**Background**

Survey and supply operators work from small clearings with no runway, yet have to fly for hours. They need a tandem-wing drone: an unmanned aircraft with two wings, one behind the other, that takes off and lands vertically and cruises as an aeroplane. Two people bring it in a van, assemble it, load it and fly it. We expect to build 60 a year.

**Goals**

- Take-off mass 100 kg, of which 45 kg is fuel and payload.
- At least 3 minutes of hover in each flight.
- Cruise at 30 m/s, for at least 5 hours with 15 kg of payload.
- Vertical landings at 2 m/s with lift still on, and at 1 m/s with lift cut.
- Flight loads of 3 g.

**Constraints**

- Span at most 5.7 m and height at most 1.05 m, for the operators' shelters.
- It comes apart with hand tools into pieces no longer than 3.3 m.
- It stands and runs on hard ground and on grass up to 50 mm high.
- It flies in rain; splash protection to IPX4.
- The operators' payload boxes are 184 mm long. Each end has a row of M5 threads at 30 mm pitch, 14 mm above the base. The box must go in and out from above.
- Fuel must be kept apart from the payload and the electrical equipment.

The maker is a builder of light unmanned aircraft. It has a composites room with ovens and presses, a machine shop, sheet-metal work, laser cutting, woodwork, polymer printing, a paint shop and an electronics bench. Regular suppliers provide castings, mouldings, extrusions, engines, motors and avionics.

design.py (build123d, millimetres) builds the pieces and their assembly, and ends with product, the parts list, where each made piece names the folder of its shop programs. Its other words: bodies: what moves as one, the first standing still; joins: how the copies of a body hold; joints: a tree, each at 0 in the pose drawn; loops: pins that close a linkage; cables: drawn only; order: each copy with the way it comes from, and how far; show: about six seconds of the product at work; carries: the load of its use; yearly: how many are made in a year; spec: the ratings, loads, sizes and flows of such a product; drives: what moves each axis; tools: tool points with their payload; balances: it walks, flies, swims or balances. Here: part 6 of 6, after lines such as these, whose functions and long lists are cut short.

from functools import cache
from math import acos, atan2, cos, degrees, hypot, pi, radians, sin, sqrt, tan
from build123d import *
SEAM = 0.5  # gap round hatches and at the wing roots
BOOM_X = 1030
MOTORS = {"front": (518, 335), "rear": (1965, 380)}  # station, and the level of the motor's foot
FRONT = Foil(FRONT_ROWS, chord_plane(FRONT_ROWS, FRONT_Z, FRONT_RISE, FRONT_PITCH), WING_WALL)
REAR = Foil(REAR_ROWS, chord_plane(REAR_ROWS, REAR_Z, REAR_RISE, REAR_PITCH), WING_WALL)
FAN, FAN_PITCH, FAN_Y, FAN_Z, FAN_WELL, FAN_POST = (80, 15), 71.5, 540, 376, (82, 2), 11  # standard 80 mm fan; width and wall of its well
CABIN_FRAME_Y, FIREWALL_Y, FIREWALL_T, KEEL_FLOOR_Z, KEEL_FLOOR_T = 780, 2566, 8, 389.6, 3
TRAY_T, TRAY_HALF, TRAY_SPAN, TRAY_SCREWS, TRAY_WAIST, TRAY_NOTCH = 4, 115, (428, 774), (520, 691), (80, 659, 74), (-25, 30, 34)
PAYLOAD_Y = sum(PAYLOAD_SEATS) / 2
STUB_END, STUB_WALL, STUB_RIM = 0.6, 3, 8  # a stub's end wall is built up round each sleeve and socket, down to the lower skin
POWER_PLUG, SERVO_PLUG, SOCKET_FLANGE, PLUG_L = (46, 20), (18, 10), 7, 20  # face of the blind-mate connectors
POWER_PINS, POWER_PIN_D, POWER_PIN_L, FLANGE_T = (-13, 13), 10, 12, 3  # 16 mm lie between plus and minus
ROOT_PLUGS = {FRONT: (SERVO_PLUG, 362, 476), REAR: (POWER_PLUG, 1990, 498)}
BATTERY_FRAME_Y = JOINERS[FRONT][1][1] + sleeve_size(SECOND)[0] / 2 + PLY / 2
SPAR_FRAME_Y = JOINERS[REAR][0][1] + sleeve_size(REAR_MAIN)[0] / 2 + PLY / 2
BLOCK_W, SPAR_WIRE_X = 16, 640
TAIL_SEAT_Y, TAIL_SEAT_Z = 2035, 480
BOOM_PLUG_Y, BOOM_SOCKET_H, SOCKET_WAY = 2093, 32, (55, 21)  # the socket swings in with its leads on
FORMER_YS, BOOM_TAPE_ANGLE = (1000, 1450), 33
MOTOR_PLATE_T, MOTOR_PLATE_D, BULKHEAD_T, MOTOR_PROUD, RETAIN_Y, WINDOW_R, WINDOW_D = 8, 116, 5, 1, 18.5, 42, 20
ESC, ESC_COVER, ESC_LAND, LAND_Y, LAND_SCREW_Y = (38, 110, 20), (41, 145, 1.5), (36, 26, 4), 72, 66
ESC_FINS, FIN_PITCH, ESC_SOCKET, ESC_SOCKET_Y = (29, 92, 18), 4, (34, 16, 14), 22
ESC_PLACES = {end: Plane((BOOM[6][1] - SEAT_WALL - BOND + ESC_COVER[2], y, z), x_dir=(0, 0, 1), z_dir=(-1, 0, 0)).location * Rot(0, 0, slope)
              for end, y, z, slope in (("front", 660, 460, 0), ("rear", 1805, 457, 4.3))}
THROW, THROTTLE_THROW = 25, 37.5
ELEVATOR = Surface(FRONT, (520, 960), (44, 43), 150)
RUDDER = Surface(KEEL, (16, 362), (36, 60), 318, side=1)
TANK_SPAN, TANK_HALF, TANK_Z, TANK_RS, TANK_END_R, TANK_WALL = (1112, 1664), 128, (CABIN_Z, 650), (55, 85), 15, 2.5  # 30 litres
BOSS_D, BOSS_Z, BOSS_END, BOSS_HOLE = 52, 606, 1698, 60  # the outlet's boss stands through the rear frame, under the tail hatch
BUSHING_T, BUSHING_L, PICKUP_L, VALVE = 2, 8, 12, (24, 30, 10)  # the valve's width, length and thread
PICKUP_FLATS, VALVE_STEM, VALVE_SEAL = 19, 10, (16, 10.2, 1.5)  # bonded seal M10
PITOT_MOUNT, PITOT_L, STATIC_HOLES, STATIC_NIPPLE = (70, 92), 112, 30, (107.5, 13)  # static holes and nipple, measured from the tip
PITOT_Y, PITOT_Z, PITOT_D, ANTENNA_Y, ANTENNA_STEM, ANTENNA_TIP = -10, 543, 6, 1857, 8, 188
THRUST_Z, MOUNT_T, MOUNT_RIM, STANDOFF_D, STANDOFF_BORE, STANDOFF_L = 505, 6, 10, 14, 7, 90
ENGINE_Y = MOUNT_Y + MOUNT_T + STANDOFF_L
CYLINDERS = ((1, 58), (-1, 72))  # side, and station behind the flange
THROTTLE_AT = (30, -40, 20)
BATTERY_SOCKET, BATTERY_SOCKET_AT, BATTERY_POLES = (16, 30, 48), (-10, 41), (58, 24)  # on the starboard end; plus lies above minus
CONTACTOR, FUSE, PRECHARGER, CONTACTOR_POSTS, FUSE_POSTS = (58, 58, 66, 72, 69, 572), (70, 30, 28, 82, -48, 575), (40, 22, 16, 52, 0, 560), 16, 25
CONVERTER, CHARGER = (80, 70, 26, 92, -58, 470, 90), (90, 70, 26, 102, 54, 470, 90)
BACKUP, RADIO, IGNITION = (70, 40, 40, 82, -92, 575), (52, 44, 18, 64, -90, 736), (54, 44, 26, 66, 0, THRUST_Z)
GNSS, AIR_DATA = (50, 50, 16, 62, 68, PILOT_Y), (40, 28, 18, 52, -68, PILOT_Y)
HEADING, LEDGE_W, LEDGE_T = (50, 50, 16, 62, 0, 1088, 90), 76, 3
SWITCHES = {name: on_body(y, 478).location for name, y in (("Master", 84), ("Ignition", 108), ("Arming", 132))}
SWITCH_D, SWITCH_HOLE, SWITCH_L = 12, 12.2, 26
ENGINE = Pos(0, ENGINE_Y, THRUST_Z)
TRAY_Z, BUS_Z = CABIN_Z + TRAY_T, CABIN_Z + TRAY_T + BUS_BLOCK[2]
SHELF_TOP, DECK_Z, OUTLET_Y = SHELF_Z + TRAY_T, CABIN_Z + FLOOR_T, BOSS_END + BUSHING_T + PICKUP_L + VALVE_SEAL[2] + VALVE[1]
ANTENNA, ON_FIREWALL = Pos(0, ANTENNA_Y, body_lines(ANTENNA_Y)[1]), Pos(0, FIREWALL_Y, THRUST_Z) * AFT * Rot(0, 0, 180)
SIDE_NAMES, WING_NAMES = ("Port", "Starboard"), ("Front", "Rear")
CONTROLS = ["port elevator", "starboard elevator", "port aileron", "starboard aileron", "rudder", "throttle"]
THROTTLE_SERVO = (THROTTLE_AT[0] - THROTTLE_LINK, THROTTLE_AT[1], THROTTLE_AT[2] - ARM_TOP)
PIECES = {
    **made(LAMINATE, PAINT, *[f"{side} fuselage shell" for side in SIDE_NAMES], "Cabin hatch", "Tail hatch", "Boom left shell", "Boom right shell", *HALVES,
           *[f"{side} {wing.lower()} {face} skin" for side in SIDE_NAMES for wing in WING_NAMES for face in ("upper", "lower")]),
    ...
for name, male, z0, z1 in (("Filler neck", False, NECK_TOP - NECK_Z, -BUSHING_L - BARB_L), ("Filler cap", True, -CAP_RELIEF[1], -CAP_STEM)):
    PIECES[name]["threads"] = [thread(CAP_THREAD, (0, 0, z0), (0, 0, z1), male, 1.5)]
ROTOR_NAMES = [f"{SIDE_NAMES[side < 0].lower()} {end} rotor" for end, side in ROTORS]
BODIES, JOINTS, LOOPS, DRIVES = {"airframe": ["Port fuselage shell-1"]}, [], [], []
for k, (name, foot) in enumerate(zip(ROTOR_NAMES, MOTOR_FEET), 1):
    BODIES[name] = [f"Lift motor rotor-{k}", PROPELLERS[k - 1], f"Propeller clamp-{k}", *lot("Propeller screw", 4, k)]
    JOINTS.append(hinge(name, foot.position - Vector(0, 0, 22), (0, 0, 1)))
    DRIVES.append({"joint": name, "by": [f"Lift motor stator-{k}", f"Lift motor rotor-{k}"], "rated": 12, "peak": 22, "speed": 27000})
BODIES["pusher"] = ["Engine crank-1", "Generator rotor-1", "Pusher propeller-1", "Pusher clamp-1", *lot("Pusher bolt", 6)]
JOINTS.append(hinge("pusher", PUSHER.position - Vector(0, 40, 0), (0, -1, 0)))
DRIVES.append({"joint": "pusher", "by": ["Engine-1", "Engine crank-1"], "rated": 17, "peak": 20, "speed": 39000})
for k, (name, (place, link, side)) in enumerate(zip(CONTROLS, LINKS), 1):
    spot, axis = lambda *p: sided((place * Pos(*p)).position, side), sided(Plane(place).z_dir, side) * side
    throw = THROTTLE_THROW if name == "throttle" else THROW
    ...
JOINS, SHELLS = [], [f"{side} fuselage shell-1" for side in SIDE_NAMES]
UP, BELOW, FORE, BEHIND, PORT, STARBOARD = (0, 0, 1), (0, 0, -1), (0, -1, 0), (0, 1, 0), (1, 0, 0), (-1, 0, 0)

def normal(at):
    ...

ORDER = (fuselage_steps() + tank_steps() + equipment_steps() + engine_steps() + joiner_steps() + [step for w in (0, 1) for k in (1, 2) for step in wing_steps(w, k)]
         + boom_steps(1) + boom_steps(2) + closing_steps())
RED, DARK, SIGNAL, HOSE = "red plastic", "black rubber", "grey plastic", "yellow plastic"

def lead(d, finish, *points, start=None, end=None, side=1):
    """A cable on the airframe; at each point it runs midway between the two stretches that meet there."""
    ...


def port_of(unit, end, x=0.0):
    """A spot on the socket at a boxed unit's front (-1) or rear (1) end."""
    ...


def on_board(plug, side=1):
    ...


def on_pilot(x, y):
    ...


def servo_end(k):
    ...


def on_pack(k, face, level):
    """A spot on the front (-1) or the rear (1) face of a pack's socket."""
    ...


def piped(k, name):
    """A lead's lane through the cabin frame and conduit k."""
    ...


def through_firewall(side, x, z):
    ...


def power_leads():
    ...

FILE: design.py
def boom_leads(x):
    def port(end, toward, up, out):
        return (Pos(x, 0, 0) * ESC_PLACES[end] * Pos(up, toward * (ESC_SOCKET_Y + ESC_SOCKET[1] / 2), ESC_COVER[2] + ESC[2] + out)).position
    plug_z, leads = TAIL_SEAT_Z - PLUG_L, []
    for finish, pin, up in ((RED, x + POWER_PINS[0], 4), (DARK, x + POWER_PINS[1], -4)):
        leads += [lead(7, finish, (pin, BOOM_PLUG_Y - 3.6, plug_z), (x + (pin - x) / 3 + 4, 2060, 439), (x + 14 - up / 2, 1985, 458 + up), (x + 12, 1925, 466 + up),
                       port("rear", 1, 8 + up, 10.5), start=BELOW, end=FORE),
                  lead(7, finish, (pin, BOOM_PLUG_Y + 3.6, plug_z), (x + (pin - x) / 3 - 8, 2062, 428), (x - 16, 1985, 436 + up), (x - 16, 1830, 443 + up), (x - 15, 1740, 453 + up),
                       (x - 4, FORMER_YS[1], 472 + up), (x - 4, FORMER_YS[0], 474 + up), port("front", 1, up, 10.5), start=BELOW, end=FORE)]
    leads += [lead(3, SIGNAL, (x, BOOM_PLUG_Y - 4, plug_z), (x + 4, 2070, 449), (x + 22, 1985, 461), (x + 14, 1925, 477), (x + 2, 1866, 474), port("rear", 1, 13, 3.5),
                   start=BELOW, end=FORE),
              lead(3, SIGNAL, (x, BOOM_PLUG_Y + 4, plug_z), (x + 2, 2072, 420), (x - 12, 1990, 420), (x - 16, 1830, 432), (x - 15, 1740, 442),
                   (x - 4, FORMER_YS[1], 461), (x - 4, FORMER_YS[0], 463), port("front", 1, -12, 10.5), start=BELOW, end=FORE)]
    for end, toward in (("front", -1), ("rear", 1)):
        motor_y, foot = MOTORS[end]
        for up, (across, beyond) in zip((-12, -5, 2), ((0, -4.2), (-3.6, 2), (3.6, 2))):
            at = Vector(x + across, motor_y - toward * (WINDOW_R - beyond), foot)
            leads.append(lead(6, DARK, port(end, toward, up, 3.5), at + (0, -toward * 10, 50 + up), at + (0, 0, 20), at + (0, 0, -10), start=(0, toward, 0), end=BELOW))
    return leads


def nose_leads():
    at, reach = STATIC_NIPPLE
    leads = [lead(7, SIGNAL, on_board("first loom"), (108, 700, 488), (114, 620, 514), (114, 480, 520), (112, 270, 524), (94, 194, 536), (44, 166, 568),
                  Vector(on_pilot(10, 6)) + (0, 0, 4), start=UP, end=BELOW),
             lead(7, SIGNAL, on_board("second loom"), (98, 710, 494), (108, 620, 524), (108, 480, 530), (106, 270, 534), (88, 192, 546), (44, 144, 566),
                  Vector(on_pilot(10, -18)) + (0, 0, 4), start=UP, end=BELOW),
             lead(4, SIGNAL, port_of(HEADING, -1), (62, 1078, 660), (118, 1030, 580), (138, 960, 526), (134, CABIN_FRAME_Y, 524), (124, 600, 530), (120, 480, 538),
                  (114, 270, 544), (88, 198, 555), (40, 178, 562), on_pilot(10, 18), start=PORT, end=BELOW),
             lead(3, SIGNAL, port_of(GNSS, 1, -11), (46, 192, 524), (24, 190, 550), on_pilot(10, 30), start=BEHIND, end=BELOW),
             lead(3, SIGNAL, port_of(AIR_DATA, -1, 4), (-52, 112, 526), (-28, 112, 550), on_pilot(-10, -30), start=FORE, end=BELOW),
             lead(5, HOSE, (0, PITOT_Y + PITOT_L + 10, PITOT_Z), (-10, 138, 549), (-40, 166, 548), (-52, 200, 541), (-63, 202, 519), port_of(AIR_DATA, 1, 4), start=BEHIND, end=FORE),
             lead(5, HOSE, (-reach, PITOT_Y + at, PITOT_Z), (-44, 108, 545), (-62, 150, 544), (-72, 200, 541), (-74, 202, 519), port_of(AIR_DATA, 1, -4), start=STARBOARD,
                  end=FORE),
             lead(3, SIGNAL, on_pack(0, -1, BATTERY_SOCKET_AT[1]), (-99, 220, 545), (-66, 186, 556), (-26, 178, 554), on_pilot(-10, 30), start=FORE, end=BELOW),
             lead(3, SIGNAL, on_pack(1, -1, BATTERY_SOCKET_AT[1]), (-115, 356, 549), (-115, 270, 550), (-100, 216, 550), (-66, 180, 561), (-26, 166, 556), on_pilot(-10, 18),
                  start=FORE, end=BELOW)]
    for k, (name, at) in enumerate(SWITCHES.items()):
        z, back = 506 + 4 * k, (at * Pos(0, 0, -SWITCH_L)).position
        leads.append(lead(3, SIGNAL, on_board(f"{name.lower()} switch"), (102 - 6 * k, 676, z - 44), (116, 600, z - 6), (124, 430, z), (122, 260, z), (104, 192, z - 22),
                          back - normal(at) * (22 - 2 * k) + (0, 16, 4 * k - 6), back, start=UP, end=normal(at)))
    return leads


def tray_leads():
    return [lead(6, RED, port_of(CONVERTER, 1, 10), (-120, 500, 444), (-118, 600, 464), (-76, 686, 470), (-22, 714, 468), on_board("converter"), start=STARBOARD, end=BELOW),
            lead(3, SIGNAL, port_of(CONVERTER, 1, -8), (-124, 480, 448), (-124, 600, 470), (-76, 678, 476), (-12, 700, 464), on_board("enable"), start=STARBOARD, end=BELOW),
            lead(5, RED, port_of(BACKUP, 1), (-88, 664, 458), (-64, 716, 460), (-20, 736, 462), on_board("backup"), start=BEHIND, end=BELOW),
            lead(4, SIGNAL, port_of(RADIO, 1, 7), (-70, 782, 438), (-46, 774, 456), (-16, 760, 456), on_board("radio"), start=BEHIND, end=BELOW),
            lead(3, SIGNAL, port_of(CHARGER, -1, -8), (120, 474, 450), (112, 600, 460), (60, 684, 468), on_board("generator"), start=PORT, end=BELOW),
            *[lead(1.6, finish, Vector(on_board("fan")) + (0, by, 0), (0, 748 + by, 456), (-16 + by, 764, 440), (-14 + by, 760, 410), (by - 4, 730, 392), (by, 640, 386),
                   (by, FAN_Y + FAN[0] / 2, FAN_Z + FAN[1] / 2), start=UP, end=FORE) for finish, by in ((RED, -1), (DARK, 1))],
            lead(3, SIGNAL, on_board("contactor"), (6, 680, 466), (-6, 612, 468), (-16, 546, 448), (-13, 518, 436), port_of(PRECHARGER, -1, -3), start=UP, end=BEHIND),
            lead(3, SIGNAL, port_of(PRECHARGER, -1, 3), (18, 522, 436), (44, 522, 466), port_of(CONTACTOR, -1, -10), start=FORE, end=BEHIND)]


def tail_leads():
    def aft(plug, k):
        """From the board over to the tray's notch, and down into the middle conduit."""
        notch = Vector(TRAY_NOTCH[0] + 9 - 6 * (k // 2), 752 - 6 * (k % 2), TRAY_Z - 2)
        lane = piped(2, plug)
        lane.insert(0, Vector(lane[0]) + (-4, -12, 5))
        return [on_board(plug), ((on_board(plug)[0] + notch.X) / 2, notch.Y + 8, 468 + 7 * k), notch + (0, 0, 20), notch + (4, 0, -16), *lane]
    spark = lambda side, z: (side * (IGNITION[0] / 2 + 1.5), FIREWALL_Y + IGNITION[2] - 8.5, THRUST_Z + z)
    leads = [lead(4, SIGNAL, *aft("rudder", 4), (12, 1850, 396), (10, 2086, 420), (6, 2276, 424), (0, 2440, 404), (0, 2498, 304), (0, 2514, 240), (0, 2552, 222),
                  servo_end(5), start=UP, end=normal(RUDDER.frame)),
             lead(4, RED, *aft("ignition", 1), (-14, 1850, 392), (-30, 2040, 428), (-42, 2276, 448), (-62, 2490, 476), *through_firewall(-1, 2, 3), (-60, 2590, 490),
                  spark(-1, -6), start=UP, end=PORT),
             lead(4, SIGNAL, *aft("valve", 3), (-12, 1750, 400), (-6, 1746, 520), (0, OUTLET_Y - VALVE[1] / 2, BOSS_Z - VALVE[0] / 2), start=UP, end=UP),
             lead(3, SIGNAL, *aft("level", 2), (12, 1746, 400), (8, 1730, 520), (0, BOSS_END + BUSHING_T + PICKUP_L / 2, BOSS_Z - PICKUP_FLATS / 2), start=UP, end=UP),
             lead(4, SIGNAL, *aft("throttle", 0), (18, 1850, 388), (32, 2040, 424), (44, 2276, 444), (64, 2490, 470), *through_firewall(1, -2, -3.5), (64, 2612, 456),
                  (30, 2630, 438), (-20, 2646, 448), ENGINE.position + Vector(*THROTTLE_SERVO) - (0, 0, 26.7), start=UP, end=UP),
             lead(3, DARK, port_of(RADIO, -1, -7), (-108, 692, 423), (-118, 700, 407), (-92, 728, 402), (-58, 744, 392), (-10, 756, 377), *piped(2, "antenna"), (0, 1820, 384),
                  ANTENNA.position + (0, 0, 15), start=FORE, end=BELOW),
             lead(3, SIGNAL, spark(1, -6), (52, 2586, 498), (64, 2606, 495), (60, 2650, 486), (56, 2672, 486), (50, ENGINE_Y, 492), start=PORT, end=BEHIND),
             lead(7, HOSE, (0, BOSS_END - 22, BOSS_Z), (0, 1590, 596), (0, 1530, 490), (0, 1440, TANK_Z[0] + TANK_WALL + 3.5), start=FORE, end=FORE),  # its weighted end follows the fuel
             lead(4, SIGNAL, (0, BOSS_END - 10, BOSS_Z - 5.5), (0, 1612, 590), (0, 1590, 540), (0, 1590, TANK_Z[0] + TANK_WALL), start=FORE, end=BELOW),  # level probe
             lead(7, HOSE, (0, OUTLET_Y + 10, BOSS_Z), (26, 1900, 586), (48, SPAR_FRAME_Y, 546), (56, 2276, 520), (68, 2490, 480), *through_firewall(1, 1, 2), (70, 2622, 462),
                  (60, 2650, 436), (37, 2667, 438), ENGINE.position + (THROTTLE_AT[0], -20, -38), start=BEHIND, end=UP)]
    for side, y in CYLINDERS:
        leads.append(lead(5, DARK, spark(side, 6), (side * 54, 2588, 511), (side * 66, 2614, 508), (side * 68, 2674, 492), (side * 100, 2697, 482), (side * 138, 2701, 497),
                          (side * 144, ENGINE_Y + y - 26, THRUST_Z), start=(side, 0, 0), end=BEHIND))
    return leads


def wing_leads(side):
    (_, y, z), pin, name = ROOT_PLUGS[FRONT], ROOT_PLUGS[REAR][1], SIDE_NAMES[side < 0].lower()
    forward = [(90, 676, 482), (130, 600, 490)] if side > 0 else [(-10, 706, 474), (80, 684, 486), (130, 600, 492)]
    down = [(108, 752, 458), (124, 738, 426), (108, 738, 400), (72, 750, 392)] if side > 0 else [(-5, 766, 464), (20, 762, 474), (37, 756, 446), (38, 752, 404)]
    return [lead(4, SIGNAL, on_board(f"{name} elevator", side), *forward, (133, BATTERY_FRAME_Y, 507), (152, 378, 497), (190, y, 479), (FRONT.root - SEAM - PLUG_L, y, z),
                 start=UP, end=PORT, side=side),
            lead(4, SIGNAL, (FRONT.root + PLUG_L, y, z), (333, y, 473), (410, y, 465), (432, y - 1, 465), (476, 320, 463), (540, 256, 463), servo_end(1), start=PORT,
                 end=normal(ELEVATOR.frame), side=side),
            lead(6, SIGNAL, on_board(f"{name} wing", side), *down, *piped(0, "wing"), (58, 1850, 421), (100, 1960, 488), (REAR.root - SEAM - STUB_WALL - PLUG_L, pin, 498),
                 start=UP, end=PORT, side=side),
            lead(4, SIGNAL, (REAR.root + PLUG_L, pin, 495), (283, 1996, 497), (326, 2014, 488), (370, 2029, 495), (560, 2085, 499), (SPAR_WIRE_X, 2116, 498), (SPAR_WIRE_X + 4, 2142, 498),
                 (720, 2165, 500), (1000, 2165, 505), (1060, 2165, 505), (1200, 2184, 510), servo_end(3), start=PORT, end=PORT, side=side),
            lead(4, SIGNAL, (REAR.root + PLUG_L, pin, 501), (283, 1996, 503), (326, 2014, 510), (370, 2029, 501), (550, 2064, 503), (850, 2096, 505),
                 (BOOM_X - POWER_PLUG[0] / 2 + 3, BOOM_PLUG_Y + 7, 505), start=PORT, end=PORT, side=side)]


CABLES = power_leads() + boom_leads(BOOM_X) + boom_leads(-BOOM_X) + nose_leads() + tray_leads() + tail_leads() + wing_leads(1) + wing_leads(-1)


def flight(turns, pusher, pitch, roll, yaw, throttle):
    settings = dict(zip(CONTROLS, (pitch, pitch, roll, -roll, yaw, throttle)))
    return {**{name: 360 * turns * way for name, way in zip(ROTOR_NAMES, (1, -1, -1, 1))}, "pusher": 360 * pusher, **{f"{name} servo": v for name, v in settings.items()}}


product = {
    "name": "Tandem-wing VTOL aircraft, 100 kg",
    "yearly": 60,
    "pieces": PIECES,
    "bodies": BODIES,
    "joins": JOINS,
    "joints": JOINTS,
    "loops": LOOPS,
    "drives": DRIVES,
    "balances": True,
    "tools": [{"on": "Cabin floor-1", "at": [0, PAYLOAD_Y, DECK_Z], "payload_kg": 45}],  # up to 22 kg of this is fuel, which lies in the tank
    "carries": [{"on": ["Cabin floor-1"], "newtons": 440}],
    "cables": CABLES,
    "order": ORDER,
    "show": [{"move": flight(0, 1, THROW, THROW, THROW, -30), "seconds": 0.8},
             {"move": flight(0, 2, -THROW, -THROW, -THROW, -30), "seconds": 0.8},
             {"move": flight(4, 4, 0, 0, 0, -30), "seconds": 1.6, "steady": True},
             {"move": flight(7, 9, 12, 0, 0, 35), "seconds": 1.4, "steady": True},
             {"move": flight(8, 15, 0, 15, 10, 15), "seconds": 1.4, "steady": True}],
    # 100 kg at take-off less 45 of load. It balances between y = 1,130 and 1,260: with all 45 kg in the cabin, and with a full tank and 8 kg at the forward seats
    "spec": {"grams": 55000, "size": [2 * REAR.tip, None, 930], "volts": 88.8,
             "flows": [{"of": "petrol", "bar": 0, "in": [0, BOSS_END - 20, BOSS_Z], "out": [0, OUTLET_Y + 8, BOSS_Z], "bore": 3}],
             "hot": {"Engine-1": 160, "Engine crank-1": 70, "Throttle lever-1": 50, "Generator stator-1": 100, "Generator rotor-1": 70}},
}
